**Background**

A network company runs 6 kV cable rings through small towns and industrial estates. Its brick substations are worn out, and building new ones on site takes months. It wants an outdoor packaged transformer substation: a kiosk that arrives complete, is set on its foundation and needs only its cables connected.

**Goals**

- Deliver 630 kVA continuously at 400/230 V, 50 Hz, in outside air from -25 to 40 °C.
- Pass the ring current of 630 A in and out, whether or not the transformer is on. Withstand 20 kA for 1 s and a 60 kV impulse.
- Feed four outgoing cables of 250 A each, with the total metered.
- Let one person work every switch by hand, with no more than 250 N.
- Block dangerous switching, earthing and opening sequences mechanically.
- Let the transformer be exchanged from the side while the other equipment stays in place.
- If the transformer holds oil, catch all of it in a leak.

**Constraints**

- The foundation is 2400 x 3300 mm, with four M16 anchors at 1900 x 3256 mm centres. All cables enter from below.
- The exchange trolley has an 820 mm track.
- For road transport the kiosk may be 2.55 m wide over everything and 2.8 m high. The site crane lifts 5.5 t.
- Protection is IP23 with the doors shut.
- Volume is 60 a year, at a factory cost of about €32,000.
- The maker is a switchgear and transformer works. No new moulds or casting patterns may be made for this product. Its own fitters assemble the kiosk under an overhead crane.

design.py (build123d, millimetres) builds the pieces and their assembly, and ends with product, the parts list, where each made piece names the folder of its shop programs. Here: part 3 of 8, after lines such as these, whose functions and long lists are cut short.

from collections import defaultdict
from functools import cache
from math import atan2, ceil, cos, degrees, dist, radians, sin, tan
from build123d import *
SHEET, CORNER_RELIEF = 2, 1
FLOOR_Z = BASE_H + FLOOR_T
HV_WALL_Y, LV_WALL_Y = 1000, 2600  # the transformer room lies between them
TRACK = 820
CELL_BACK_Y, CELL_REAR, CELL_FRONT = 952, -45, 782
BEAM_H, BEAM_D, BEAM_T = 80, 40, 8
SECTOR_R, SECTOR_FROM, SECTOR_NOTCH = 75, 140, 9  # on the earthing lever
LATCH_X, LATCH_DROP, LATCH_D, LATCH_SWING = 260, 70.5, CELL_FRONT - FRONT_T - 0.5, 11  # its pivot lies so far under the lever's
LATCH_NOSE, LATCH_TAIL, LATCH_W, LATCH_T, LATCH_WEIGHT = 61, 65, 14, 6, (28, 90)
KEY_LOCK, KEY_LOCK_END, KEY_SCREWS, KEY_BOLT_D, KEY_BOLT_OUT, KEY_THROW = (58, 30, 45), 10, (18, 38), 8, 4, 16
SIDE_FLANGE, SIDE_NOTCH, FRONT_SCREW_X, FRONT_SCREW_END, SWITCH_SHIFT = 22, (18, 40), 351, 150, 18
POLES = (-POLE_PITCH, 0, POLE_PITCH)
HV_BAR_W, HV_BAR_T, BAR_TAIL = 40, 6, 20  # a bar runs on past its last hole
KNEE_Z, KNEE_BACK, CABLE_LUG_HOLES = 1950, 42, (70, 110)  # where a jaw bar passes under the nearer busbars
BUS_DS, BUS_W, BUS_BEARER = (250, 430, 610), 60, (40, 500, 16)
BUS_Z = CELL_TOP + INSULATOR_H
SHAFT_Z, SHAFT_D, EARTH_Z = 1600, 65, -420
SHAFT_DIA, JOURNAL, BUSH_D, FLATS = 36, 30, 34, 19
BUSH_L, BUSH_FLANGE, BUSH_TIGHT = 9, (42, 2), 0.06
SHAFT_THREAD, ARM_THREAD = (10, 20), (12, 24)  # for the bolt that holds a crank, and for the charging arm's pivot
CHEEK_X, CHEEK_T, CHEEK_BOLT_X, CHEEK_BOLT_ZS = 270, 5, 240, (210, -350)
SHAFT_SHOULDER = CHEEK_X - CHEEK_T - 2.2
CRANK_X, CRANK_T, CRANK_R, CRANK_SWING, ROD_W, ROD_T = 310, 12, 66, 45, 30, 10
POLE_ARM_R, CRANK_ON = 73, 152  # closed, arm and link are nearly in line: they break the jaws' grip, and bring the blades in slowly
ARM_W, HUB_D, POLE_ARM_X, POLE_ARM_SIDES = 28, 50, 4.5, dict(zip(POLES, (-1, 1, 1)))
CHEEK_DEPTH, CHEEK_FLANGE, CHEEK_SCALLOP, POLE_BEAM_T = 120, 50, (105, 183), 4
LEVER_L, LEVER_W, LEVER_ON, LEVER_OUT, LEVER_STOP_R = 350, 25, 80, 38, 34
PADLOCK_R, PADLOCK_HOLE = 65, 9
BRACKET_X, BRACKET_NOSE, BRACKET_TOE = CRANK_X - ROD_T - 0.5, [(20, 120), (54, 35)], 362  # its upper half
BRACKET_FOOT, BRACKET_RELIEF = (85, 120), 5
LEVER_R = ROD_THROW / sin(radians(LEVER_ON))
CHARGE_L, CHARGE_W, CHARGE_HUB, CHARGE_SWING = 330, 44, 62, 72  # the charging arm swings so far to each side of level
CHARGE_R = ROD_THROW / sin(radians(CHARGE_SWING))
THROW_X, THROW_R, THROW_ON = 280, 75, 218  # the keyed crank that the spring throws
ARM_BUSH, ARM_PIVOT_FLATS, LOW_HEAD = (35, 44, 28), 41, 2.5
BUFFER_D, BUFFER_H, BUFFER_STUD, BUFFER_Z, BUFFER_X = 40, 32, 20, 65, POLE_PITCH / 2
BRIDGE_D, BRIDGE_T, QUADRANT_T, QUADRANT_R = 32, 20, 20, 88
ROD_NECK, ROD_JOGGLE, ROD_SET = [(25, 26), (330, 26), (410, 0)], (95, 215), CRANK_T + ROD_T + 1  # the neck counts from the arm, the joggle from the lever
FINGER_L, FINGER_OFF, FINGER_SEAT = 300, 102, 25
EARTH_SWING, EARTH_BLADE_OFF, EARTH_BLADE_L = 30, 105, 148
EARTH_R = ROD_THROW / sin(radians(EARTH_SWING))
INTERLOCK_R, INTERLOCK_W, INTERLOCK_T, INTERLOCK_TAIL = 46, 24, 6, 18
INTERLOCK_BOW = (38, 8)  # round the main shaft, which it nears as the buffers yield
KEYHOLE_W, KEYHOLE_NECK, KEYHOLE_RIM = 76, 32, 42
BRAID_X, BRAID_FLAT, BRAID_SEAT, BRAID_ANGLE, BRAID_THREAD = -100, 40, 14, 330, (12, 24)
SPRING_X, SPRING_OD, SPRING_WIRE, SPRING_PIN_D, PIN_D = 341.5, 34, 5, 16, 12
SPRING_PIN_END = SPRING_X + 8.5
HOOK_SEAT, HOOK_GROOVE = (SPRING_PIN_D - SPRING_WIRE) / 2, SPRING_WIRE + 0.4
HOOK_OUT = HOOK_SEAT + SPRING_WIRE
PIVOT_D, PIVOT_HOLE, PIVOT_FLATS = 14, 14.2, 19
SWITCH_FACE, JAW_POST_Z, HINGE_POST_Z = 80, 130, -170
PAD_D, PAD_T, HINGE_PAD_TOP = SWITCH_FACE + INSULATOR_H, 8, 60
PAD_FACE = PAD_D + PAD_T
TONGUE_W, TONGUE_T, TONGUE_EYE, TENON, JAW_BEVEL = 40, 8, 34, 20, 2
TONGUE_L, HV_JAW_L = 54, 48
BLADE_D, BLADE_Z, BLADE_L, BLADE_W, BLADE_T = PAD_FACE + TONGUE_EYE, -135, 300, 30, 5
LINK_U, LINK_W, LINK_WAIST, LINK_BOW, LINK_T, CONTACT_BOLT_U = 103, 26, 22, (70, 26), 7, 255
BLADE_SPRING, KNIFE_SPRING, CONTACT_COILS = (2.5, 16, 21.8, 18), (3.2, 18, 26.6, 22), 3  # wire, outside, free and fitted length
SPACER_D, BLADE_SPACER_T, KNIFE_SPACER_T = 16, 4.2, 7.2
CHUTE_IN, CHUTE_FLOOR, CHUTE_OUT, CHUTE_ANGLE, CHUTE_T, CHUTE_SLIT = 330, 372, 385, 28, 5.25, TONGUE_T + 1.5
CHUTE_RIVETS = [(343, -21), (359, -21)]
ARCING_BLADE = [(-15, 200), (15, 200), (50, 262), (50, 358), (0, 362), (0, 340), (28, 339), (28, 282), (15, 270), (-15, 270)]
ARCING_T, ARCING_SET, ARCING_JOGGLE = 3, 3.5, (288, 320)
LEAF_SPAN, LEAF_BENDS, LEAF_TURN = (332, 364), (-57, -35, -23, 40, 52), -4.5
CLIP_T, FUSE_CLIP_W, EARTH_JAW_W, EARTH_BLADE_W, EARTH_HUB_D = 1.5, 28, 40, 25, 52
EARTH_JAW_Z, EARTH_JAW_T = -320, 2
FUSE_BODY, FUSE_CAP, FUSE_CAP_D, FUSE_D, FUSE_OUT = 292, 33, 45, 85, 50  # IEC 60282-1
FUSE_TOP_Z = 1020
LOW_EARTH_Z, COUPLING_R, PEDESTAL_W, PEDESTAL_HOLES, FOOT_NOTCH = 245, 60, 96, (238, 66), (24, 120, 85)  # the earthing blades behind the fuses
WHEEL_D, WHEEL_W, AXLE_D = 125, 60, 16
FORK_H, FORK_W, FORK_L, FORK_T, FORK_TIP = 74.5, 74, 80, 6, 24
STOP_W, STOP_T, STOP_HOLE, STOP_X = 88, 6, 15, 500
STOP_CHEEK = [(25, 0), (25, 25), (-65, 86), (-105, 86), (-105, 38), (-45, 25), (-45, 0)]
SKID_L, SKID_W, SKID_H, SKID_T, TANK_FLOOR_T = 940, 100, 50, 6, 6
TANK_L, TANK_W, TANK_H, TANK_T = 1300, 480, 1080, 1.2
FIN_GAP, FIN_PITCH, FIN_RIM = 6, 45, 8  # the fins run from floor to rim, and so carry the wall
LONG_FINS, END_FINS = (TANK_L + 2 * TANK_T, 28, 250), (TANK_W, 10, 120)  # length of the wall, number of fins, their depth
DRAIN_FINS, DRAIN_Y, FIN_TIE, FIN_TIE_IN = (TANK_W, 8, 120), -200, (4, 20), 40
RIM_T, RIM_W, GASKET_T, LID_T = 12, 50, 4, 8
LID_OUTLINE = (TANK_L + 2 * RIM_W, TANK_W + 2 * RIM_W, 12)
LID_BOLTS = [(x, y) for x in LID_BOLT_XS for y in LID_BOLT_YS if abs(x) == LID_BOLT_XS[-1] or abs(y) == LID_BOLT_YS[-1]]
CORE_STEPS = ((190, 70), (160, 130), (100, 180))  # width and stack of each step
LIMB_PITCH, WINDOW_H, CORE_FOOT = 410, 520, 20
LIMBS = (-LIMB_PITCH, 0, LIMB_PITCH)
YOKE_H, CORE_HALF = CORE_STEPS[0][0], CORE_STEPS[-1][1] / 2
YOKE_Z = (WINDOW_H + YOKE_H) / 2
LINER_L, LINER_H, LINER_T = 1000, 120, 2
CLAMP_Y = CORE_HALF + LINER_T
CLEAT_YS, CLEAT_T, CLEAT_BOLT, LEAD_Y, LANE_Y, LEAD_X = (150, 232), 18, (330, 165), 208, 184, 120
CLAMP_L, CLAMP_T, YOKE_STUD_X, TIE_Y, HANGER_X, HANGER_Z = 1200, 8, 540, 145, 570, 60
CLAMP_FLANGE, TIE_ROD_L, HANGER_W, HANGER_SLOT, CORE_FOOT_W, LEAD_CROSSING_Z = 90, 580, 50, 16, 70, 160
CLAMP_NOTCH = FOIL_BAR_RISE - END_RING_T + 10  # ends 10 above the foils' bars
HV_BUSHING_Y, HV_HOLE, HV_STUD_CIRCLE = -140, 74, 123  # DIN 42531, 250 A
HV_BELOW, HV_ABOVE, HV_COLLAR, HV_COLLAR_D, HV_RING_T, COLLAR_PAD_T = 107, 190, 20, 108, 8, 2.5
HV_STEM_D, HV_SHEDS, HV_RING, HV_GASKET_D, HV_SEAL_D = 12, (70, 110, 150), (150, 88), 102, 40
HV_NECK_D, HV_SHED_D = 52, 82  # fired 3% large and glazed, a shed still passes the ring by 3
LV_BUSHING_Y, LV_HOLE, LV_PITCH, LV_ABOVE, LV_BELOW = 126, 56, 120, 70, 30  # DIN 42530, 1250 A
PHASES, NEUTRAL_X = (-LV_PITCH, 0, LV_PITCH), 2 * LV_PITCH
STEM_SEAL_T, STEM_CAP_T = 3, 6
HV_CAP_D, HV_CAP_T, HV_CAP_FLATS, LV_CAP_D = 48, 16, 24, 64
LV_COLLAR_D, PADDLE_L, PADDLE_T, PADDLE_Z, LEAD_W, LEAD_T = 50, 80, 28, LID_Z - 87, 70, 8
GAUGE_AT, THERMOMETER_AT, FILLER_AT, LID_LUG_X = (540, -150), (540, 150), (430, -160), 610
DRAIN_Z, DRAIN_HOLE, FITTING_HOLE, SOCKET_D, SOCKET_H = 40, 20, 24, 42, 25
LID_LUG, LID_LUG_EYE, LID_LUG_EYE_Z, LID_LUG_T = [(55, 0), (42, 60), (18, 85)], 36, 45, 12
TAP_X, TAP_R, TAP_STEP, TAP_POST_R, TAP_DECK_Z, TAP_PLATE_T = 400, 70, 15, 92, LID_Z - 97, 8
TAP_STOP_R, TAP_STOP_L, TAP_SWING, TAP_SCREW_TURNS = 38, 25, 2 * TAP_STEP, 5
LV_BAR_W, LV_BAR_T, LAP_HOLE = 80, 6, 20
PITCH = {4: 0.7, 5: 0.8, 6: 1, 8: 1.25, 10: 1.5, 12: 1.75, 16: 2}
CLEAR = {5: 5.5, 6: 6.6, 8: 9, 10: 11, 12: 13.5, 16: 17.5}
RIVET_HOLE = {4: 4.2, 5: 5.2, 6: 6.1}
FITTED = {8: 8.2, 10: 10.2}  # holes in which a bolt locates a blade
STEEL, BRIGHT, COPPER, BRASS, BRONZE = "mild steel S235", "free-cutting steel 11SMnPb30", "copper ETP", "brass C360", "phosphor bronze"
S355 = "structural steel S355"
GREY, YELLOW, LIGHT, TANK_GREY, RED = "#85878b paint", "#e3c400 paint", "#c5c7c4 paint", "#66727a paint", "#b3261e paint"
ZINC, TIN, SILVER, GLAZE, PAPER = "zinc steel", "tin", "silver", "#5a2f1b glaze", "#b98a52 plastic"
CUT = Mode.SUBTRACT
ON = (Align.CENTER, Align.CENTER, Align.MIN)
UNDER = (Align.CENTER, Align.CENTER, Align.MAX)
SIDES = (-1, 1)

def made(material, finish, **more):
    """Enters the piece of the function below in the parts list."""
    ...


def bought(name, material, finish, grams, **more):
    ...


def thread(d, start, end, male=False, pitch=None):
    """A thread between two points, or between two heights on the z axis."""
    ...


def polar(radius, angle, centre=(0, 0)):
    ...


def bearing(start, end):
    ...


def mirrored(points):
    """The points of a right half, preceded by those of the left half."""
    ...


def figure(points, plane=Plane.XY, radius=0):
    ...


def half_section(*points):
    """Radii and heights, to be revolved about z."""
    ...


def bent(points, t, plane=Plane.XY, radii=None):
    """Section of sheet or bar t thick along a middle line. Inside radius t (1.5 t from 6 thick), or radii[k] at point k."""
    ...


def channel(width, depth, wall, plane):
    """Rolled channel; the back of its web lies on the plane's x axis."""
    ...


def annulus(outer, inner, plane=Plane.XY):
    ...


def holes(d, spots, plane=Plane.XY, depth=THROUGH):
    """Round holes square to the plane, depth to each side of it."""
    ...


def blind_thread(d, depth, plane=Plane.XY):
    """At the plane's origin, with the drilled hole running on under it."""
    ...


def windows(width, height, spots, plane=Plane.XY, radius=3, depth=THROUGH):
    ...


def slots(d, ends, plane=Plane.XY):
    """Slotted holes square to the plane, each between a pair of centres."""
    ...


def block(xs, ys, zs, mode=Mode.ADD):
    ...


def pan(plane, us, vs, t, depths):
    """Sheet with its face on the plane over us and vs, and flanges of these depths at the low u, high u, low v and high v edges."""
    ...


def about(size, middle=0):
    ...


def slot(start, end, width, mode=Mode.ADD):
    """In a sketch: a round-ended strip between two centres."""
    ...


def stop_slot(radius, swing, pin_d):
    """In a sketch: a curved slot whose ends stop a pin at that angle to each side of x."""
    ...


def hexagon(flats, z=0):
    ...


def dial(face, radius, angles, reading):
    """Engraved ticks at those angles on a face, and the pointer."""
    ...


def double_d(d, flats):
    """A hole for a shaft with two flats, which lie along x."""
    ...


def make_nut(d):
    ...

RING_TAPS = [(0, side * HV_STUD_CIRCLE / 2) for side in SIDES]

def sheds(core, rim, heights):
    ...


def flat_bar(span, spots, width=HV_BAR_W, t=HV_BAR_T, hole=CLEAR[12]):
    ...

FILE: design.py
@bought("HV fuse 7.2 kV 100 A 40 kA, IEC 60282-1, length 292", "porcelain with copper caps", "white plastic", 3100)
def make_hv_fuse():
    with BuildPart() as part:
        Cylinder(FUSE_D / 2, FUSE_BODY)
        Cylinder(FUSE_CAP_D / 2, FUSE_BODY + 2 * FUSE_CAP)
    return part.part


@made(BRONZE, SILVER)
def make_fuse_clip():
    """Spring jaws for a cap of 45 to IEC 60282-1, with a flared mouth."""
    t, wrap = CLIP_T, 20
    belly = ((FUSE_CAP_D + t) / 2 / cos(radians(wrap)), FUSE_OUT)
    neck, mouth = polar(17, 270 - wrap, belly), polar(11, 90 + wrap, belly)
    with BuildPart() as part:
        extrude(bent(mirrored([(neck[0], t / 2), neck, belly, mouth, polar(12, 55, mouth)]), t, radii={k: FUSE_CAP_D / 2 if k in (2, 7) else 2 * t for k in range(9)}), amount=FUSE_CLIP_W / 2, both=True)
        holes(CLEAR[10], [(0, 0)], Plane.XZ)
    return part.part


# ======== Load-break switch with earthing blades ========
SHAFT_AT, EARTH_AT = (SHAFT_D, 0), (SHAFT_D, EARTH_Z)
CRANK_PIN = polar(POLE_ARM_R, CRANK_ON, SHAFT_AT)
LINK_PIN = (BLADE_D, BLADE_Z + LINK_U)
INTERLOCK_PINS = [polar(INTERLOCK_R, side * CRANK_SWING, SHAFT_AT) for side in (1, -1)]
THROW_PIN, CHARGE_TIP, CHARGE_PIN = polar(THROW_R, THROW_ON, SHAFT_AT), polar(CHARGE_L, -CHARGE_SWING, SHAFT_AT), polar(CHARGE_R, -CHARGE_SWING - 90, SHAFT_AT)
BEAM_BOLT_BACK = 24
BEAM_BOLTS = [(SWITCH_FACE - BEAM_BOLT_BACK, level) for level in (JAW_POST_Z, HINGE_POST_Z)]


@made(STEEL, ZINC)
def make_welded_cheek():
    half, low, high = CHEEK_T / 2, EARTH_Z - 35, CHEEK_BOLT_ZS[0] + 25
    with BuildPart() as part:
        extrude(bent([(-half, CHEEK_DEPTH), (-half, half), (-CHEEK_FLANGE, half)], CHEEK_T, Plane.XY.offset(low), {1: 1.5 * CHEEK_T}), amount=high - low)
        holes(2 * CHEEK_SCALLOP[0], [(CHEEK_SCALLOP[1], EARTH_JAW_Z)], Plane.YZ)  # keeps 90 from the earth jaw
        holes(BUSH_D, [SHAFT_AT, EARTH_AT], Plane.YZ)
        holes(CLEAR[12], [(CHEEK_BOLT_X - CHEEK_X, z) for z in CHEEK_BOLT_ZS], Plane.XZ)
    return part.part


@made(S355, ZINC)
def make_drive_cheek():
    plate = make_welded_cheek()
    with BuildPart() as part:
        mirror(plate, Plane.YZ)
        holes(CLEAR[10], BEAM_BOLTS, Plane.YZ)
    return part.part


@made(S355, ZINC)
def make_insulator_beam():
    """Welded to one cheek; the drive cheek is bolted on once the shafts are in."""
    with BuildPart() as part:
        pan(Plane.ZX, about(BEAM_H), about(2 * (CHEEK_X - CHEEK_T)), POLE_BEAM_T, [BEAM_D] * 4)
        holes(CLEAR[10], [(x, 0) for x in POLES], Plane.XZ)
        holes(CLEAR[10], [(-BEAM_BOLT_BACK, 0)], Plane.YZ.offset(-CHEEK_X), 2 * CHEEK_T)
    return part.part


@bought("flanged wrapped bronze bush 30 x 34 x 9, ISO 3547", BRONZE, "bronze", 24)
def make_shaft_bush():
    r, seat, (rim, t) = JOURNAL / 2, (BUSH_D + BUSH_TIGHT) / 2, BUSH_FLANGE
    with BuildPart() as part:
        revolve(half_section((r, -t), (rim / 2, -t), (rim / 2, 0), (seat, 0), (seat, BUSH_L - t), (r, BUSH_L - t)), Axis.Z)
    return part.part


def switch_shaft(journals, ends, tapped):
    """journals: diameter, and where along x it ends. ends: where flats begin, the tapped end that they run to, and their angle."""
    with BuildPart() as part:
        with Locations(Plane.YZ):
            Cylinder(SHAFT_DIA / 2, 2 * SHAFT_SHOULDER)
        for d, end in journals:
            with BuildSketch(Plane.YZ):
                Circle(d / 2 - 0.05)
            extrude(amount=end)
        rims = part.edges().filter_by(GeomType.CIRCLE).sort_by(Axis.X)
        chamfer([rims[0], rims[-1]], 1)
        for start, end, angle in ends:
            with BuildSketch(Plane.YZ.offset(start)):
                with PolarLocations(FLATS, 2, angle + 90):
                    Rectangle(FLATS, SHAFT_DIA)
            extrude(amount=end - start, mode=CUT)
            blind_thread(*tapped, Plane.YZ.offset(end))
    return part.part


CRANK_FACE, THROW_FACE = CRANK_X + CRANK_T, THROW_X + CRANK_T
SHAFT_TIP, THROW_TIP = CRANK_FACE - 2, THROW_FACE - 2  # short of the crank's face, so that the screw clamps the crank
KEY_ANGLE = bearing(EARTH_AT, INTERLOCK_PINS[0])
MAIN_JOURNALS, MAIN_ENDS = [(JOURNAL, -THROW_TIP), (JOURNAL, CHEEK_X + 4)], [(-THROW_X, -THROW_TIP, THROW_ON)]
EARTH_JOURNALS = [(FINGER_SEAT, -SHAFT_TIP), (JOURNAL, -CRANK_X), (JOURNAL, SHAFT_TIP)]
EARTH_ENDS = [(-CHEEK_X - 2.5, -SHAFT_TIP, KEY_ANGLE), (CRANK_X, SHAFT_TIP, 90 + EARTH_SWING)]


def end_threads(ends, d, depth):
    return [thread(d, (end, 0, 0), (end - side * depth, 0, 0)) for side, (_, end, _) in zip(SIDES, ends)]


@made(S355, ZINC, threads=end_threads(MAIN_ENDS, *ARM_THREAD))
def make_main_shaft():
    return switch_shaft(MAIN_JOURNALS, MAIN_ENDS, ARM_THREAD)


BRAID_WAY, BRAID_OUT = (0, *polar(1, BRAID_ANGLE)), (0, *polar(1, BRAID_ANGLE - 90))
BRAID_FACE = Plane((BRAID_X, *polar(BRAID_SEAT, BRAID_ANGLE)), x_dir=(1, 0, 0), z_dir=BRAID_WAY)


@made(S355, ZINC, threads=[*end_threads(EARTH_ENDS, *SHAFT_THREAD), thread(BRAID_THREAD[0], tuple(BRAID_FACE.origin), tuple(BRAID_FACE.offset(-BRAID_THREAD[1]).origin))])
def make_earth_shaft():
    """A flat between two blades seats the lug of its braid. The long flats take the interlock bar and the blocking finger."""
    shaft = switch_shaft(EARTH_JOURNALS, EARTH_ENDS, SHAFT_THREAD)
    with BuildPart() as part:
        add(shaft)
        with Locations(BRAID_FACE):
            Box(BRAID_FLAT, SHAFT_DIA, SHAFT_DIA, align=ON, mode=CUT)
        blind_thread(*BRAID_THREAD, BRAID_FACE)
    return part.part


def pin_thread(x, y=0):
    return [thread(10, (x, y, 0), (x, y, CRANK_T))]


def crank(*pins, keyed=False):
    with BuildPart() as part:
        with BuildSketch():
            Circle(HUB_D / 2)
            for pin in pins:
                slot((0, 0), pin, ARM_W)
        extrude(amount=CRANK_T)
        holes(10, pins)
        if keyed:
            extrude(double_d(JOURNAL, FLATS), amount=CRANK_T, mode=CUT)
    return part.part


@made(S355, ZINC, threads=pin_thread(POLE_ARM_R))
def make_pole_arm():
    with BuildPart() as part:
        add(crank((POLE_ARM_R, 0)))
        holes(SHAFT_DIA + 0.1, [(0, 0)])
    return part.part


@made(S355, ZINC)
def make_drive_crank():
    """One arm carries the spring, the other the interlock bar."""
    other = CRANK_SWING - THROW_ON
    with BuildPart() as part:
        with BuildSketch():
            Circle(CHARGE_HUB / 2)
            for angle in (0, other):
                slot((0, 0), polar(THROW_R, angle), ARM_W)
            add(double_d(JOURNAL, FLATS), mode=CUT)
        extrude(amount=CRANK_T)
        holes(SPRING_PIN_D, [(THROW_R, 0)])
        holes(PIN_D, [polar(INTERLOCK_R, other)])
    return part.part


@made(S355, ZINC)
def make_charging_arm():
    """Turns loose on the shaft's end. The hand moves only this arm, which carries the spring's far end round the shaft."""
    with BuildPart() as part:
        with BuildSketch():
            Circle(CHARGE_HUB / 2)
            slot((0, 0), (CHARGE_L, 0), CHARGE_W)
            slot((0, 0), (0, -CHARGE_R), ARM_W)
        extrude(amount=ROD_T)
        holes(ARM_BUSH[1], [(0, 0)])
        holes(SPRING_PIN_D, [(CHARGE_L, 0)])
        holes(PIVOT_HOLE, [(0, -CHARGE_R)])
    return part.part


@bought("sintered bronze bush 35 x 44 x 28, oil-filled", BRONZE, "bronze", 105)
def make_arm_bush():
    bore, seat, length = ARM_BUSH
    with BuildPart() as part:
        extrude(annulus(seat + BUSH_TIGHT, bore), amount=length)
    return part.part


@made(S355, ZINC)
def make_blocking_finger():
    """With the cell earthed it stops the charging arm short of dead centre, so that no closing stroke can be stored."""
    with BuildPart() as part:
        with BuildSketch():
            Circle(HUB_D / 2)
            slot((0, 0), polar(FINGER_L, FINGER_OFF - KEY_ANGLE), ARM_W)
            add(double_d(FINGER_SEAT, FLATS), mode=CUT)
        extrude(amount=CRANK_T)
    return part.part


@made(S355, ZINC, threads=pin_thread(EARTH_R) + pin_thread(0, -COUPLING_R))
def make_earth_crank():
    """In the transformer's cell its short arm drives the earthing blades behind the fuses."""
    return crank((EARTH_R, 0), (0, -COUPLING_R), keyed=True)


@made(S355, ZINC, threads=pin_thread(0, -COUPLING_R))
def make_lower_earth_crank():
    return crank((0, -COUPLING_R), keyed=True)


@made(STEEL, ZINC)
def make_earth_pedestal():
    """Two bear the lower earthing shaft; they are bolted to the floor."""
    half, height, (x, apart) = CHEEK_T / 2, LOW_EARTH_Z - FLOOR_Z, PEDESTAL_HOLES
    with BuildPart() as part:
        extrude(bent([(-half, height + BUSH_D), (-half, half), (-CHEEK_FLANGE, half)], CHEEK_T, Plane.XZ, {1: 1.5 * CHEEK_T}), amount=PEDESTAL_W / 2, both=True)
        fillet(part.edges().filter_by(Axis.X).group_by(Axis.Z)[-1], 30)
        holes(BUSH_D, [(0, height)], Plane.YZ)
        holes(CLEAR[10], [(x - CHEEK_X, y) for y in about(apart)])
    return part.part


def plain_pin(d, length, groove=None):
    r = d / 2
    with BuildPart() as part:
        Cylinder(r, length, align=ON)
        chamfer(part.edges().filter_by(GeomType.CIRCLE), 0.5)
        if groove:  # for the spring's hook
            near, far = about(HOOK_GROOVE, groove)
            revolve(half_section((HOOK_SEAT, near), (r, near), (r, far), (HOOK_SEAT, far)), Axis.Z, mode=CUT)
    return part.part


@made(STEEL, ZINC)
def make_stop_pin():
    return plain_pin(PIN_D, TAP_STOP_L)


@made(S355, ZINC)
def make_crank_peg():
    return plain_pin(PIN_D, THROW_FACE - CHEEK_X - 1)


@made(S355, ZINC)
def make_stop_quadrant():
    """Welded on the main shaft between two poles, so that the blow passes no key. One flank ends the closing stroke on a buffer, the other the opening stroke."""
    flank, root, tip, hub = SWITCH_FACE - BUFFER_H - SHAFT_D, BUFFER_D / 2 + 3 - BUFFER_Z, -BUFFER_Z - BUFFER_D / 2 - 1, HUB_D / 2 - 1
    half = [polar(hub, -45), (flank, root), (flank, tip)]
    with BuildPart() as part:
        with BuildSketch():
            add(figure([*[(y, x) for x, y in half], polar(QUADRANT_R, 225), *half[::-1]], radius=3))
            Circle(HUB_D / 2)
            Circle(SHAFT_DIA / 2 + 0.05, mode=CUT)
        extrude(amount=QUADRANT_T / 2, both=True)
    return part.part


@made(S355, ZINC, threads=[thread(8, (0, side * BUFFER_Z, 0), (BRIDGE_D, side * BUFFER_Z, 0)) for side in SIDES])
def make_buffer_bridge():
    """Welded across both insulator beams, in front of the shaft."""
    with BuildPart() as part:
        block((0, BRIDGE_D), (HINGE_POST_Z, JAW_POST_Z), about(BRIDGE_T))
        fillet(part.edges().filter_by(Axis.Z).group_by(Axis.X)[-1], 20)
        holes(HUB_D + 4, [(SHAFT_D - SWITCH_FACE, 0)])
        holes(8, [(side * BUFFER_Z, 0) for side in SIDES], Plane.YZ)
    return part.part


@bought("rubber stop buffer 40 x 32 on a steel plate, stud M8 x 20, 50 J at 16 mm and 10 kN", "rubber NR", "black rubber", 80, threads=[thread(8, 0, -BUFFER_STUD, True)])
def make_buffer():
    """Two end each stroke, and take 19 J each at most."""
    with BuildPart() as part:
        Cylinder(BUFFER_D / 2, BUFFER_H, align=ON)
        fillet(part.edges().sort_by(Axis.Z)[-1], 3)
        Cylinder(4, BUFFER_STUD, align=UNDER)
    return part.part


@made(S355, ZINC)
def make_spring_pin():
    return plain_pin(SPRING_PIN_D, SPRING_PIN_END - THROW_X, SPRING_X - THROW_X)


@made(S355, ZINC)
def make_spring_anchor():
    return plain_pin(SPRING_PIN_D, SPRING_PIN_END - CRANK_X, SPRING_X - CRANK_X)


@made("spring steel", "blackened steel")
def make_toggle_spring():
    """The only link between hand and blades. It holds the shaft on its buffers while it is stretched, and once it has crossed the shaft's centre
    throws the blades all the way, open or shut, with about 48 J, however slowly the lever moves. Friction takes 10 to 17 J of that."""
    length, eye, bore = dist(CHARGE_TIP, THROW_PIN) + 2 * HOOK_OUT, (SPRING_OD - SPRING_WIRE) / 2, SPRING_OD - 2 * SPRING_WIRE
    coil = bore + SPRING_WIRE / 2
    with BuildPart() as part:
        extrude(annulus(SPRING_OD, bore, Plane.XY.offset(coil)), amount=length - 2 * coil)
        with Locations((0, 0, SPRING_OD / 2), (0, 0, length - SPRING_OD / 2)):
            Torus(eye, SPRING_WIRE / 2, rotation=(90, 0, 0))
    return part.part


def shoulder_screw(d, length, shoulder_d, shoulder, flats, head):
    """Tightened on its shoulder, with thread-locking adhesive."""
    r, neck = d / 2, round(d / 2 - 0.73 * PITCH[d], 1)
    with BuildPart() as part:
        revolve(half_section((0, -length), (r - 1, -length), (r, 1 - length), (r, -2), (neck, -2), (neck, 0), (shoulder_d / 2, 0), (shoulder_d / 2, shoulder), (0, shoulder)), Axis.Z)
        extrude(hexagon(flats, shoulder), amount=head)
    return part.part


@made(BRIGHT, ZINC, threads=[thread(10, -2, -CRANK_T, True)])
def make_pivot_screw():
    return shoulder_screw(10, CRANK_T, PIVOT_D, ROD_T + 1, PIVOT_FLATS, 5)


@made(BRIGHT, ZINC, threads=[thread(10, -2, -ROD_T, True)])
def make_rod_screw():
    """Its head is low, as the spring passes over it."""
    return shoulder_screw(10, ROD_T, PIVOT_D, ROD_T + 1, PIVOT_FLATS, LOW_HEAD)


ARM_PIVOT_L, ARM_PIVOT_SHOULDER = ARM_THREAD[1] - 2, ARM_BUSH[2] + 0.5


@made(BRIGHT, ZINC, threads=[thread(ARM_THREAD[0], -2, -ARM_PIVOT_L, True)])
def make_arm_pivot():
    """Clamps the drive crank on the main shaft, and bears the charging arm."""
    return shoulder_screw(ARM_THREAD[0], ARM_PIVOT_L, ARM_BUSH[0] - 0.08, ARM_PIVOT_SHOULDER, ARM_PIVOT_FLATS, LOW_HEAD)


@made(S355, ZINC)
def make_interlock_bar():
    """Its slot holds the earthing shaft's flats; they can turn only in the round end, which they reach with the main blades open."""
    shut, free = (dist(pin, EARTH_AT) for pin in INTERLOCK_PINS)
    with BuildPart() as part:
        with BuildSketch():
            for end in (0, free):
                slot((end, 0), INTERLOCK_BOW, INTERLOCK_W)
            half = [(free - KEYHOLE_RIM, KEYHOLE_NECK / 2), (shut, KEYHOLE_W / 2), (shut + KEYHOLE_RIM, KEYHOLE_W / 2)]
            add(figure([*[(x, -y) for x, y in half], *half[::-1]], radius=12))
            slot((free - INTERLOCK_TAIL, 0), (shut + INTERLOCK_TAIL, 0), FLATS + 0.8, CUT)
        extrude(amount=INTERLOCK_T)
        holes(PIN_D + 0.2, [(0, 0)])
        holes(JOURNAL + 0.6, [(free, 0)])
    return part.part


LEVER_THREADS = pin_thread(0) + pin_thread(LEVER_STOP_R) + pin_thread(0, LEVER_R)


def hand_lever(*more):
    with BuildPart() as part:
        with BuildSketch():
            Circle(HUB_D / 2)
            slot((0, 0), (LEVER_L, 0), LEVER_W)
            slot((0, 0), (0, LEVER_R), ARM_W)
            for sketch in more:
                add(sketch)
        extrude(amount=CRANK_T)
        holes(10, [(0, 0), (LEVER_STOP_R, 0), (0, LEVER_R)])
        holes(PADLOCK_HOLE, [(PADLOCK_R, 0)])
    return part.part


@made(STEEL, RED, threads=LEVER_THREADS)
def make_drive_lever():
    return hand_lever()


@made(STEEL, RED, threads=LEVER_THREADS)
def make_earth_lever():
    """Its sector holds down the door latch, and covers the key lock's bolt, until the very end of the earthing stroke."""
    floor = Vector(LATCH_NOSE, LATCH_W / 2).rotate(Axis.Z, LATCH_SWING).Y - LATCH_DROP
    with BuildSketch() as cam:
        Circle(SECTOR_R)
        Polygon((0, 0), *[polar(2 * SECTOR_R, k * SECTOR_FROM / 2) for k in range(3)], align=None, mode=CUT)
        with Locations(Rot(Z=LEVER_ON)), Locations((LATCH_D - LATCH_T / 2 - CELL_FRONT - LEVER_OUT, floor)):
            Rectangle(SECTOR_NOTCH, SECTOR_R, align=(Align.CENTER, Align.MAX), mode=CUT)
    return hand_lever(cam.sketch)

def lever_bracket(side, screw_d, taps=()):
    """The lever's stop screw runs in the curved slot and stops at its ends; there a padlock goes through lever and bracket.
    Two feet take the rod's force out to the edge of the front."""
    (low, high), heel = BRACKET_FOOT, 2.5 * ROD_T - LEVER_OUT
    half = [(-LEVER_OUT, low - BRACKET_RELIEF), (heel + BRACKET_RELIEF, low - BRACKET_RELIEF), (heel + BRACKET_RELIEF, high), *BRACKET_NOSE]
    sole, web = ROD_T / 2 - LEVER_OUT, ROD_T / 2
    foot = [(heel + 2 * BRACKET_RELIEF, web), (sole, web), (sole, web + side * (BRACKET_TOE - BRACKET_X - web))]
    with BuildPart() as part:
        with BuildSketch() as outline:
            Polygon(*[(x, -y) for x, y in half], *half[::-1], align=None)
            fillet(outline.vertices().filter_by(lambda corner: corner.X > 0), 8)
            stop_slot(LEVER_STOP_R, LEVER_ON, screw_d)
            Circle(PIVOT_HOLE / 2, mode=CUT)
        extrude(amount=ROD_T)
        for way in SIDES:
            extrude(bent(foot, ROD_T, Plane.XZ.offset(way * low)), amount=way * (high - low))
        holes(PADLOCK_HOLE, [polar(PADLOCK_R, way * LEVER_ON) for way in SIDES])
        holes(CLEAR[6], [(y, web + side * (FRONT_SCREW_X - BRACKET_X - web)) for y in about(low + high)], Plane.YZ)
        if taps:
            holes(5, taps)
    return part.part


@made(S355, LIGHT)
def make_lever_bracket():
    return lever_bracket(-1, PIVOT_D)


KEY_TAPS = [polar(x, 90 * way, polar(PADLOCK_R, way * LEVER_ON)) for way in SIDES for x in KEY_SCREWS]


@made(S355, LIGHT, threads=[thread(5, (*spot, 0), (*spot, ROD_T)) for spot in KEY_TAPS])
def make_earth_lever_bracket():
    return lever_bracket(1, 10, KEY_TAPS)


@bought("knurled thumb screw M10 x 20, high type, DIN 464", "steel", ZINC, 110, threads=[thread(10, 0, -20, True)])
def make_clamp_screw():
    """Clamps an earthing lever to its bracket, open or earthed."""
    with BuildPart() as part:
        revolve(half_section((0, -20), (5, -20), (5, 0), (10, 0), (10, 15), (17, 15), (18, 16), (18, 22), (17, 23), (0, 23)), Axis.Z)
    return part.part


def link(length):
    with BuildPart() as part:
        with BuildSketch():
            slot((0, 0), (length, 0), ROD_W)
        extrude(amount=ROD_T)
        holes(PIVOT_HOLE, [(0, 0), (length, 0)])
    return part.part


def lever_pin(front_d, z):
    return polar(LEVER_R, LEVER_ON + 90, (front_d + LEVER_OUT, z))


EARTH_PIN = polar(EARTH_R, 90 + EARTH_SWING, EARTH_AT)


MAIN_ROD_L = dist(lever_pin(CELL_FRONT, 0), CHARGE_PIN)


@made(STEEL, ZINC, threads=[thread(10, (MAIN_ROD_L, 0, ROD_SET), (MAIN_ROD_L, 0, ROD_SET + ROD_T))])
def make_main_rod():
    """Joggled to pass inside the charging arm; its neck reaches under the arm's bush."""
    line, middle = [(MAIN_ROD_L, 0), *[(MAIN_ROD_L - x, y) for x, y in ROD_NECK], (0, 0)], ROD_T / 2
    edge = list(zip((-ROD_W, *ROD_JOGGLE, MAIN_ROD_L + ROD_W), (middle, middle, middle + ROD_SET, middle + ROD_SET)))
    with BuildPart() as part:
        with BuildSketch():
            for start, end in zip(line, line[1:]):
                slot(start, end, ROD_W)
        extrude(amount=2 * ROD_SET, both=True)
        extrude(bent(edge, ROD_T, Plane.XZ), amount=2 * ROD_W, both=True, mode=Mode.INTERSECT)
        holes(PIVOT_HOLE, [(0, 0)])
        holes(10, [(MAIN_ROD_L, 0)])
    return part.part


@made(STEEL, ZINC)
def make_earth_rod():
    return link(dist(lever_pin(CELL_FRONT, EARTH_Z), EARTH_PIN))


@made(STEEL, ZINC)
def make_coupling_rod():
    return link(SHAFT_Z + EARTH_Z - LOW_EARTH_Z)


@made("G10 laminate", "#a7b36b plastic")
def make_pole_link():
    """Bowed over the shaft, which it clears even while the buffers give."""
    ends = [(0, 0), (dist(CRANK_PIN, LINK_PIN), 0)]
    with BuildPart() as part:
        with BuildSketch():
            for end in ends:
                slot(end, LINK_BOW, LINK_WAIST)
            with Locations(*ends):
                Circle(LINK_W / 2)
        extrude(amount=LINK_T)
        holes(PIVOT_HOLE, ends)
    return part.part


@made(BRASS, "brass")
def make_link_pin():
    """Pressed into both blades, which its collar spaces."""
    r, collar, end = 4.02, TONGUE_T / 2, TONGUE_T / 2 + BLADE_T
    half = [(PIVOT_D / 2, collar), (r, collar), (r, end - 0.5), (r - 0.5, end), (0, end)]
    with BuildPart() as part:
        revolve(half_section(*[(x, -z) for x, z in reversed(half)], *half), Axis.Z)
    return part.part


def jaw_bar(bus_d):
    """Carries a jaw above its insulator's bolt, and runs on under the nearer busbars up to its own."""
    near, end, knee, top = PAD_T / 2, bus_d - PAD_D, KNEE_Z - SHAFT_Z - JAW_POST_Z, BUS_Z - SHAFT_Z - JAW_POST_Z - PAD_T / 2
    way = [(near, top)] if bus_d == BUS_DS[0] else [(near, knee), (end - KNEE_BACK, knee), (end - KNEE_BACK, top)]
    with BuildPart() as part:
        extrude(bent([(near, -BAR_TAIL), *way, (end + BAR_TAIL, top)], PAD_T, Plane.YZ), amount=HV_BAR_W / 2, both=True)
        holes(CLEAR[10], [(0, 0)], Plane.XZ)
        windows(TONGUE_T + 0.1, TENON + 0.1, [(0, BLADE_Z + BLADE_L - JAW_POST_Z)], Plane.XZ, radius=0)
        holes(CLEAR[12], [(0, end)])
    return part.part


@made(COPPER, SILVER)
def make_rear_jaw_bar():
    return jaw_bar(BUS_DS[0])


@made(COPPER, SILVER)
def make_middle_jaw_bar():
    return jaw_bar(BUS_DS[1])


@made(COPPER, SILVER)
def make_front_jaw_bar():
    return jaw_bar(BUS_DS[2])


EARTH_JAW_X = EARTH_JAW_Z - HINGE_POST_Z
EARTH_JAW_THREAD = [thread(8, (EARTH_JAW_X, 0, 0), (EARTH_JAW_X, 0, PAD_T))]


def hinge_bar(lugs=()):
    """Carries the blades' hinge and the earthing jaw between two posts; x runs up the pole from the upper one."""
    low = FUSE_TOP_Z - SHAFT_Z - HINGE_POST_Z
    with BuildPart() as part:
        add(flat_bar((low - max(lugs, default=0) - BAR_TAIL, HINGE_PAD_TOP), (0, low), t=PAD_T, hole=CLEAR[10]))
        windows(TENON + 0.1, TONGUE_T + 0.1, [(BLADE_Z - HINGE_POST_Z, 0)], radius=0)
        holes(8, [(EARTH_JAW_X, 0)])
        if lugs:
            holes(CLEAR[12], [(low - x, 0) for x in lugs])
    return part.part


@made(COPPER, SILVER, threads=EARTH_JAW_THREAD)
def make_fuse_bar():
    return hinge_bar()


@made(COPPER, SILVER, threads=EARTH_JAW_THREAD)
def make_cable_bar():
    """Ends as DIN 43673 bar end 40, for the ring cable's lug."""
    return hinge_bar(CABLE_LUG_HOLES)


def tongue(eye=False, horn=False, bevel=JAW_BEVEL):
    """Stands on its bar at x = 0, brazed in by its tenon. A jaw's edge is bevelled for the blades to ride on."""
    tip, half = HV_JAW_L if horn else TONGUE_L, TONGUE_W / 2
    with BuildPart() as part:
        block((0, tip), (-half, half), about(TONGUE_T))
        if eye:
            fillet(part.edges().filter_by(Axis.Z).group_by(Axis.X)[-1], 15)
            holes(FITTED[10], [(TONGUE_EYE, 0)])
        elif bevel:
            chamfer(part.edges().filter_by(Axis.Y).group_by(Axis.X)[-1], bevel)
        block((-LV_BAR_T, 0), about(TENON), about(TONGUE_T))
        if horn:
            block((0, 24), (half, 68), about(TONGUE_T))
            holes(RIVET_HOLE[5], [(TONGUE_EYE + v, u - BLADE_L) for u, v in CHUTE_RIVETS])
    return part.part


@made(COPPER, SILVER)
def make_hinge_tongue():
    return tongue(eye=True)


@made(COPPER, SILVER)
def make_jaw_tongue():
    return tongue(horn=True)


@made(COPPER, SILVER)
def make_main_blade():
    with BuildPart() as part:
        with BuildSketch():
            slot((0, 0), (0, BLADE_L), BLADE_W)
        extrude(amount=BLADE_T)
        holes(FITTED[10], [(0, 0)])
        holes(8, [(0, LINK_U)])
        holes(FITTED[8], [(0, CONTACT_BOLT_U)])
    return part.part


def sector(inner, outer, angle, back):
    """Part of a ring about the blade's hinge, from x = back round to angle, counted from the closed blade."""
    with BuildSketch() as sketch:
        add(annulus(2 * outer, 2 * inner))
        Polygon((back, 0), (0, 0), polar(2 * outer, 90 - angle), (back, 2 * outer), align=None, mode=Mode.INTERSECT)
        fillet(sketch.vertices(), 3)
    return sketch.sketch


@made(COPPER, SILVER)
def make_arcing_blade():
    """Brazed to one main blade, it reaches round the jaw and parts last, joggled to run clear inside the chute."""
    (low, high), middle = ARCING_JOGGLE, ARCING_T / 2
    with BuildPart() as part:
        extrude(bent([(0, middle), (low, middle), (high, middle - ARCING_SET), (CHUTE_FLOOR, middle - ARCING_SET)], ARCING_T, Plane.YZ), amount=BLADE_L, both=True)
        extrude(figure(ARCING_BLADE, radius=5), amount=TONGUE_T, both=True, mode=Mode.INTERSECT)
        holes(FITTED[8], [(0, CONTACT_BOLT_U)])
    return part.part


@made(BRONZE, SILVER)
def make_arcing_contact():
    """A leaf that presses on the arcing blade with about 15 N; its end is turned back as a lead-in."""
    root, crest = CLIP_T / 2, CLIP_T / 2 - ARCING_SET
    line = list(zip(LEAF_BENDS, (root, root, crest, crest, root - 0.4)))
    with BuildPart() as part:
        extrude(bent(line, CLIP_T, Plane.XZ.offset(-LEAF_SPAN[1]), dict.fromkeys(range(4), 2 * CLIP_T)), amount=LEAF_SPAN[1] - LEAF_SPAN[0])
        holes(RIVET_HOLE[5], [Vector(v, u).rotate(Axis.Z, -LEAF_TURN) for u, v in CHUTE_RIVETS])
    return part.part


@made("GPO-3 laminate", "#9c2b22 plastic")
def make_arc_chute():
    """The arc is drawn along its slit, whose walls give off the gas that quenches it."""
    with BuildPart() as part:
        extrude(sector(CHUTE_IN, CHUTE_OUT, CHUTE_ANGLE, 2 - TONGUE_EYE), amount=CHUTE_SLIT / 2 + CHUTE_T, both=True)
        Cylinder(CHUTE_FLOOR, CHUTE_SLIT, mode=CUT)
        holes(RIVET_HOLE[5], [(v, u) for u, v in CHUTE_RIVETS])
    return part.part


def contact_spring(wire, outside, free, fitted):
    with BuildPart() as part:
        extrude(annulus(outside, outside - 2 * wire), amount=fitted)
    return part.part


@made("spring steel", "blackened steel")
def make_blade_spring():
    """54 N/mm, pressed 3.8: 200 N on a hinge, and from the contact bolt 150 N on the jaw. A fault current draws the blades together as well."""
    return contact_spring(*BLADE_SPRING)


@made("spring steel", "blackened steel")
def make_knife_spring():
    """110 N/mm, pressed 4.6: 500 N on a hinge, and from the contact bolt 400 N on the jaw."""
    return contact_spring(*KNIFE_SPRING)


def spacer(t):
    """On the contact bolt. It lies 0.8 slack while the blades grip their jaw, and keeps them apart once they have left it."""
    with BuildPart() as part:
        extrude(annulus(SPACER_D, FITTED[8]), amount=t)
    return part.part


@made(BRASS, "brass")
def make_blade_spacer():
    return spacer(BLADE_SPACER_T)


@made(BRASS, "brass")
def make_knife_spacer():
    return spacer(KNIFE_SPACER_T)


@bought("all-metal self-locking flange nut M10, DIN 6927", "steel, class 8", ZINC, 13, threads=[thread(10, 0, 10)])
def make_spring_nut():
    with BuildPart() as part:
        add(make_nut(10))
    return part.part


@bought("all-metal self-locking flange nut M8, DIN 6927", "steel, class 8", ZINC, 7, threads=[thread(8, 0, 8)])
def make_contact_nut():
    """Run down until its spring has the fitted length."""
    with BuildPart() as part:
        add(make_nut(8))
    return part.part


@made("copper CuCr1Zr", SILVER)
def make_earth_jaw():
    """Screwed on, so that it keeps its temper; its 160 mm2 carry 20 kA for a second."""
    t, grip = EARTH_JAW_T, (TONGUE_T + EARTH_JAW_T) / 2
    with BuildPart() as part:
        extrude(bent(mirrored([(14, -t / 2), (14, -18), (grip, -29), (grip, -40), (grip + 3, -44.5)]), t, radii=dict.fromkeys(range(9), 2 * t)), amount=EARTH_JAW_W / 2, both=True)
        holes(CLEAR[8], [(0, 0)], Plane.XZ, 2 * t)
    return part.part


@made(COPPER, SILVER)
def make_earth_blade():
    with BuildPart() as part:
        with BuildSketch():
            Circle(EARTH_HUB_D / 2)
            slot((0, 0), (EARTH_BLADE_L, 0), EARTH_BLADE_W)
            Circle(SHAFT_DIA / 2 + 0.05, mode=CUT)
        extrude(amount=TONGUE_T)
    return part.part


# ======== HV bushing, on the partition and on the transformer; z = 0 is under its collar ========
@made("porcelain", GLAZE)
def make_hv_bushing():
    with BuildPart() as part:
        with BuildSketch(Plane.XZ) as profile:
            Polygon((7, -HV_BELOW), (28, -HV_BELOW), (35, -30), (35, 0), (HV_COLLAR_D / 2, 0), (HV_COLLAR_D / 2, HV_COLLAR), (34, HV_COLLAR),
                    *sheds(HV_NECK_D / 2, HV_SHED_D / 2, HV_SHEDS), (HV_NECK_D / 2, HV_ABOVE), (7, HV_ABOVE), align=None)
            fillet([v for v in profile.vertices() if v.X > 40], 2.5)
        revolve(axis=Axis.Z)
    return part.part


def stud_circle(centre):
    return [polar(HV_STUD_CIRCLE / 2, 45 + 90 * k, centre) for k in range(4)]


@made(STEEL, ZINC, threads=[thread(8, (x, y, 0), (x, y, HV_RING_T)) for x, y in RING_TAPS])
def make_bushing_ring():
    """On the tank it goes over four studs; on the partition two bolts draw it in."""
    with BuildPart() as part:
        extrude(annulus(*HV_RING), amount=HV_RING_T)
        holes(8, RING_TAPS)
        holes(CLEAR[10], stud_circle((0, 0)))
    return part.part


@made("rubber NBR", "black rubber")
def make_collar_pad():
    """Between ring and collar, so that no steel bears on the porcelain. The ring's studs or bolts keep it in place."""
    with BuildPart() as part:
        extrude(annulus(*HV_RING), amount=COLLAR_PAD_T + 0.5)
        holes(CLEAR[8], RING_TAPS)
        holes(CLEAR[10], stud_circle((0, 0)))
    return part.part


@made("rubber NBR", "black rubber")
def make_hv_stem_seal():
    with BuildPart() as part:
        extrude(annulus(HV_SEAL_D, HV_STEM_D), amount=STEM_SEAL_T + 1)  # squeezed by a quarter
    return part.part


@made(BRASS, "brass", threads=[thread(12, 0, HV_CAP_T)])
def make_hv_stem_cap():
    """A cap nut; one at each end of the porcelain squeezes the seal against it and round the stem."""
    r = HV_CAP_D / 2
    with BuildPart() as part:
        revolve(half_section((6, 0), (r - 1, 0), (r, 1), (r, STEM_CAP_T - 2), (r - 2, STEM_CAP_T), (14, STEM_CAP_T), (14, HV_CAP_T - 1), (13, HV_CAP_T), (6, HV_CAP_T)), Axis.Z)
        for side in SIDES:
            block(about(HV_CAP_D), (side * HV_CAP_FLATS / 2, side * r), (STEM_CAP_T, HV_CAP_T), CUT)
    return part.part


STEM_HEAD_Z = -HV_BELOW - STEM_SEAL_T
STEM_TAIL_Z = STEM_HEAD_Z - HV_CAP_T - 24
WALL_STEM_TOP = HV_WALL_Y - SHEET - GASKET_T - CELL_BACK_Y + PAD_FACE + 16
LID_STEM_TOP = HV_ABOVE + 45


def stem(top):
    """Rod with M12 at both ends; it is plain where the seals lie."""
    with BuildPart() as part:
        with Locations((0, 0, STEM_TAIL_Z)):
            Cylinder(HV_STEM_D / 2, top - STEM_TAIL_Z, align=ON)
        chamfer(part.edges().filter_by(GeomType.CIRCLE), 1.2)
    return part.part


def stem_threads(top):
    return [thread(12, STEM_HEAD_Z + 1, STEM_TAIL_Z, True), thread(12, HV_ABOVE + STEM_SEAL_T - 1, top, True)]


@made(BRASS, "brass", threads=stem_threads(WALL_STEM_TOP))
def make_wall_stem():
    return stem(WALL_STEM_TOP)


@made(BRASS, "brass", threads=stem_threads(LID_STEM_TOP))
def make_hv_stem():
    return stem(LID_STEM_TOP)


# ======== Transformer tank ========
@made("cast iron", TANK_GREY)
def make_wheel():
    with BuildPart() as part:
        extrude(annulus(WHEEL_D, AXLE_D + 0.5), amount=WHEEL_W / 2, both=True)
        chamfer(part.edges().filter_by(GeomType.CIRCLE).sort_by(SortBy.RADIUS)[-2:], 2)
    return part.part


@made(STEEL, TANK_GREY)
def make_wheel_fork():
    leg = (FORK_W - FORK_T) / 2
    with BuildPart() as part:
        extrude(bent(mirrored([(leg, FORK_H - FORK_T / 2), (leg, -FORK_TIP)]), FORK_T, Plane.YZ), amount=FORK_L / 2, both=True)
        holes(AXLE_D + 0.2, [(0, 0)], Plane.XZ)
    return part.part


@made(STEEL, TANK_GREY)
def make_wheel_axle():
    with BuildPart() as part:
        Cylinder(AXLE_D / 2, STOP_W)
        chamfer(part.edges().filter_by(GeomType.CIRCLE), 1)
    return part.part


@made(STEEL, ZINC)
def make_wheel_clamp():
    """Its cheeks take the fork between them and hook over the axle's ends: the transformer is held along the rail, across it and down."""
    leg, axle = (STOP_W - STOP_T) / 2, (TRACK / 2 - STOP_X, WHEEL_D / 2)
    with BuildPart() as part:
        extrude(bent(mirrored([(leg, STOP_T / 2), (leg, WHEEL_D)]), STOP_T, Plane.YZ), amount=WHEEL_D, both=True)
        extrude(figure(STOP_CHEEK, Plane.XZ), amount=STOP_W, both=True, mode=Mode.INTERSECT)
        slots(AXLE_D + 1, [(axle, (-WHEEL_D, axle[1]))], Plane.XZ)
        holes(STOP_HOLE, [(0, 0)])
    return part.part


@made(STEEL, TANK_GREY)
def make_skid():
    with BuildPart() as part:
        extrude(channel(SKID_W, SKID_H, SKID_T, Plane.XZ), amount=SKID_L / 2, both=True)
    return part.part


@made(STEEL, TANK_GREY)
def make_tank_floor():
    with BuildPart() as part:
        with BuildSketch():
            RectangleRounded(TANK_L + 24, TANK_W + 24, 8)
        extrude(amount=-TANK_FLOOR_T)
    return part.part


def corrugated(length, count, depth):
    """Hollow fins toward +y; they cool the oil and flex as it swells. The tank is sealed at 25 C with the fins flat; 7% more oil then means 0.02 bar under the lid and 180 MPa."""
    spots = [(FIN_PITCH * (k - (count - 1) / 2), TANK_H / 2) for k in range(count)]
    with BuildPart() as part:
        block(about(length), (0, TANK_T), (0, TANK_H))
        for wall, mode in ((TANK_T, Mode.ADD), (0, CUT)):
            with BuildSketch(Plane.XZ):
                with Locations(*spots):
                    Rectangle(FIN_GAP + 2 * wall, TANK_H - 2 * (FIN_RIM + TANK_T - wall))
            extrude(amount=TANK_T - wall - depth, mode=mode)
    return part.part


@made(STEEL, TANK_GREY)
def make_long_tank_wall():
    return corrugated(*LONG_FINS)


@made(STEEL, TANK_GREY)
def make_end_tank_wall():
    return corrugated(*END_FINS)


@made(STEEL, TANK_GREY)
def make_drain_tank_wall():
    with BuildPart() as part:
        add(corrugated(*DRAIN_FINS))
        holes(DRAIN_HOLE, [(-DRAIN_Y, DRAIN_Z)], Plane.XZ)
    return part.part


@made(STEEL, TANK_GREY)
def make_fin_tie():
    """Welded across the tips of a long wall's fins, near each end."""
    with BuildPart() as part:
        Box((LONG_FINS[1] - 0.5) * FIN_PITCH, *FIN_TIE)
    return part.part


@made(STEEL, TANK_GREY, threads=[thread(27, 0, SOCKET_H, pitch=2)])
def make_oil_socket():
    with BuildPart() as part:
        extrude(annulus(SOCKET_D, 27), amount=SOCKET_H)
    return part.part


PLUG_THREAD = [thread(27, 0, -16, True, 2)]


def plug_body():
    Cylinder(13.5, 16, align=UNDER)
    extrude(hexagon(36), amount=12)


@bought("oil drain and sampling valve M27 x 2 with bonded seal, DIN 42551", "brass", "brass", 420, threads=PLUG_THREAD)
def make_drain_valve():
    with BuildPart() as part:
        plug_body()
        Cylinder(16, 45, align=ON)
        extrude(hexagon(36, 45), amount=20)
    return part.part


@bought("screw plug M27 x 2 with bonded seal, DIN 910", "steel", ZINC, 160, threads=PLUG_THREAD)
def make_drain_plug():
    with BuildPart() as part:
        plug_body()
    return part.part


@bought("filler cap with pressure relief valve 0.3 bar, M27 x 2, bonded seal", "brass", "brass", 350, threads=PLUG_THREAD)
def make_relief_valve():
    with BuildPart() as part:
        plug_body()
        revolve(half_section((0, 12), (15, 12), (15, 50), (28, 50), (28, 66), (20, 72), (0, 72)), Axis.Z)
    return part.part


@bought("float oil level gauge, M27 x 2, bonded seal", "PC with brass", "clear", 260, threads=PLUG_THREAD)
def make_oil_gauge():
    with BuildPart() as part:
        plug_body()
        revolve(half_section((0, -100), (10, -100), (10, 12), (22, 12), (22, 104), (16, 110), (0, 110)), Axis.Z)
    return part.part


@bought("dial thermometer 0 to 120 C, bottom entry, with pocket, M27 x 2, bonded seal", "stainless steel 304", "chrome", 380, threads=PLUG_THREAD)
def make_thermometer():
    """The dial faces the doors."""
    case = Plane.YZ.shift_origin((0, 0, 80))
    with BuildPart() as part:
        plug_body()
        revolve(half_section((0, -140), (6, -140), (6, 45), (0, 45)), Axis.Z)
        with Locations(case):
            Cylinder(40, 22)
        holes(74, [(0, 0)], case.offset(11), 2)
        dial(case.offset(9), 30, range(-30, 211, 20), 110)
    return part.part


@made(STEEL, TANK_GREY, threads=[thread(10, (x, y, 0), (x, y, RIM_T)) for x, y in LID_BOLTS])
def make_tank_rim():
    with BuildPart() as part:
        with BuildSketch():
            RectangleRounded(*LID_OUTLINE)
            RectangleRounded(TANK_L - 10, TANK_W - 10, 6, mode=CUT)
        extrude(amount=RIM_T)
        holes(10, LID_BOLTS)
    return part.part


@made("rubber NBR", "black rubber")
def make_lid_gasket():
    with BuildPart() as part:
        with BuildSketch():
            RectangleRounded(TANK_L + 32, TANK_W + 32, 12)
            RectangleRounded(TANK_L - 4, TANK_W - 4, 6, mode=CUT)
        extrude(amount=GASKET_T + 1)  # squeezed by a fifth
    return part.part


@made(STEEL, TANK_GREY)
def make_gasket_stop():
    """Lies round the gasket; the lid is bolted down hard on it."""
    with BuildPart() as part:
        with BuildSketch():
            RectangleRounded(*LID_OUTLINE)
            RectangleRounded(TANK_L + 38, TANK_W + 38, 12, mode=CUT)
        extrude(amount=GASKET_T)
        holes(CLEAR[10], LID_BOLTS)
    return part.part


@made(STEEL, TANK_GREY)
def make_tank_lid():
    with BuildPart() as part:
        with BuildSketch():
            RectangleRounded(*LID_OUTLINE)
        extrude(amount=LID_T)
        holes(CLEAR[10], LID_BOLTS)
        holes(HV_HOLE, [(x, HV_BUSHING_Y) for x in POLES])
        holes(LV_HOLE, [(x, LV_BUSHING_Y) for x in (*PHASES, NEUTRAL_X)])
        holes(FITTING_HOLE, [GAUGE_AT, THERMOMETER_AT, FILLER_AT, (TAP_X, 0)])
    return part.part


@made(STEEL, TANK_GREY)
def make_lid_lug():
    with BuildPart() as part:
        extrude(figure(mirrored(LID_LUG), Plane.YZ), amount=LID_LUG_T / 2, both=True)
        holes(LID_LUG_EYE, [(0, LID_LUG_EYE_Z)], Plane.YZ)
    return part.part


# ======== Core and coils ========
CORE_STEEL = "grain-oriented electrical steel"


def stack(outline):
    """Stepped packets of mitred strips; outline gives the corners for a half width."""
    with BuildPart() as part:
        for width, thick in CORE_STEPS:
            extrude(figure(outline(width / 2), Plane.XZ), amount=thick / 2, both=True)
    return part.part


@made(CORE_STEEL, "steel")
def make_outer_limb():
    return stack(lambda h: [(-h, h - YOKE_Z), (h, -h - YOKE_Z), (h, YOKE_Z + h), (-h, YOKE_Z - h)])


@made(CORE_STEEL, "steel")
def make_middle_limb():
    return stack(lambda h: mirrored([(0, -YOKE_Z), (h, h - YOKE_Z), (h, YOKE_Z - h), (0, YOKE_Z)]))


@made(CORE_STEEL, "steel")
def make_yoke():
    return stack(lambda h: mirrored([(0, 0), (h, -h), (LIMB_PITCH - h, -h), (LIMB_PITCH + h, h)]))


CLEAT_TAPS = [(side * CLEAT_BOLT[0], CLEAT_BOLT[1] - CLAMP_Y) for side in SIDES]
CLAMP_THREADS = [thread(12, (side * HANGER_X, 0, HANGER_Z), (side * HANGER_X, CLAMP_T, HANGER_Z)) for side in SIDES]
CLAMP_THREADS += [thread(8, (*spot, -YOKE_H / 2), (*spot, CLAMP_T - YOKE_H / 2)) for spot in CLEAT_TAPS]


@made(STEEL, "phosphated steel", threads=CLAMP_THREADS)
def make_yoke_clamp():
    """The web presses the yoke and the flange the coils; the leads pass the notches."""
    foot = (CLAMP_T - YOKE_H) / 2
    with BuildPart() as part:
        extrude(bent([(CLAMP_T / 2, YOKE_H / 2), (CLAMP_T / 2, foot), (CLAMP_FLANGE, foot)], CLAMP_T, Plane.YZ), amount=CLAMP_L / 2, both=True)
        windows(LEAD_W + 30, 2 * CLAMP_NOTCH, [(x, -YOKE_H / 2) for x in LIMBS], Plane.XZ, radius=6)
        holes(CLEAR[16], [(side * YOKE_STUD_X, 0) for side in SIDES], Plane.XZ)
        holes(12, [(side * HANGER_X, HANGER_Z) for side in SIDES], Plane.XZ)
        holes(CLEAR[16], [(side * LIMB_PITCH / 2, TIE_Y - CLAMP_Y) for side in SIDES])
        holes(8, CLEAT_TAPS)
    return part.part


@made("pressboard", PAPER)
def make_yoke_liner():
    """Insulates the sheets from the clamp, so that the core is earthed only by its lead."""
    with BuildPart() as part:
        Box(LINER_L, LINER_H, LINER_T, align=ON)
    return part.part


@made("densified wood", "beech")
def make_core_foot():
    with BuildPart() as part:
        Box(CORE_FOOT_W, TANK_W - 30, CORE_FOOT, align=ON)
    return part.part


def cleat(hole, sides):
    """Bolted on an upper clamp; leads rise through its holes and are taped along it, clear of clamp and tank."""
    with BuildPart() as part:
        block(about(CLAMP_L - 60), CLEAT_YS, (0, CLEAT_T))
        windows(50, 44, [(side * LIMB_PITCH / 2, TIE_Y) for side in SIDES], radius=8)
        holes(hole, [(x + side * LEAD_X, LEAD_Y) for x in LIMBS for side in sides])
        holes(CLEAR[8], [(side * CLEAT_BOLT[0], CLEAT_BOLT[1]) for side in SIDES])
    return part.part
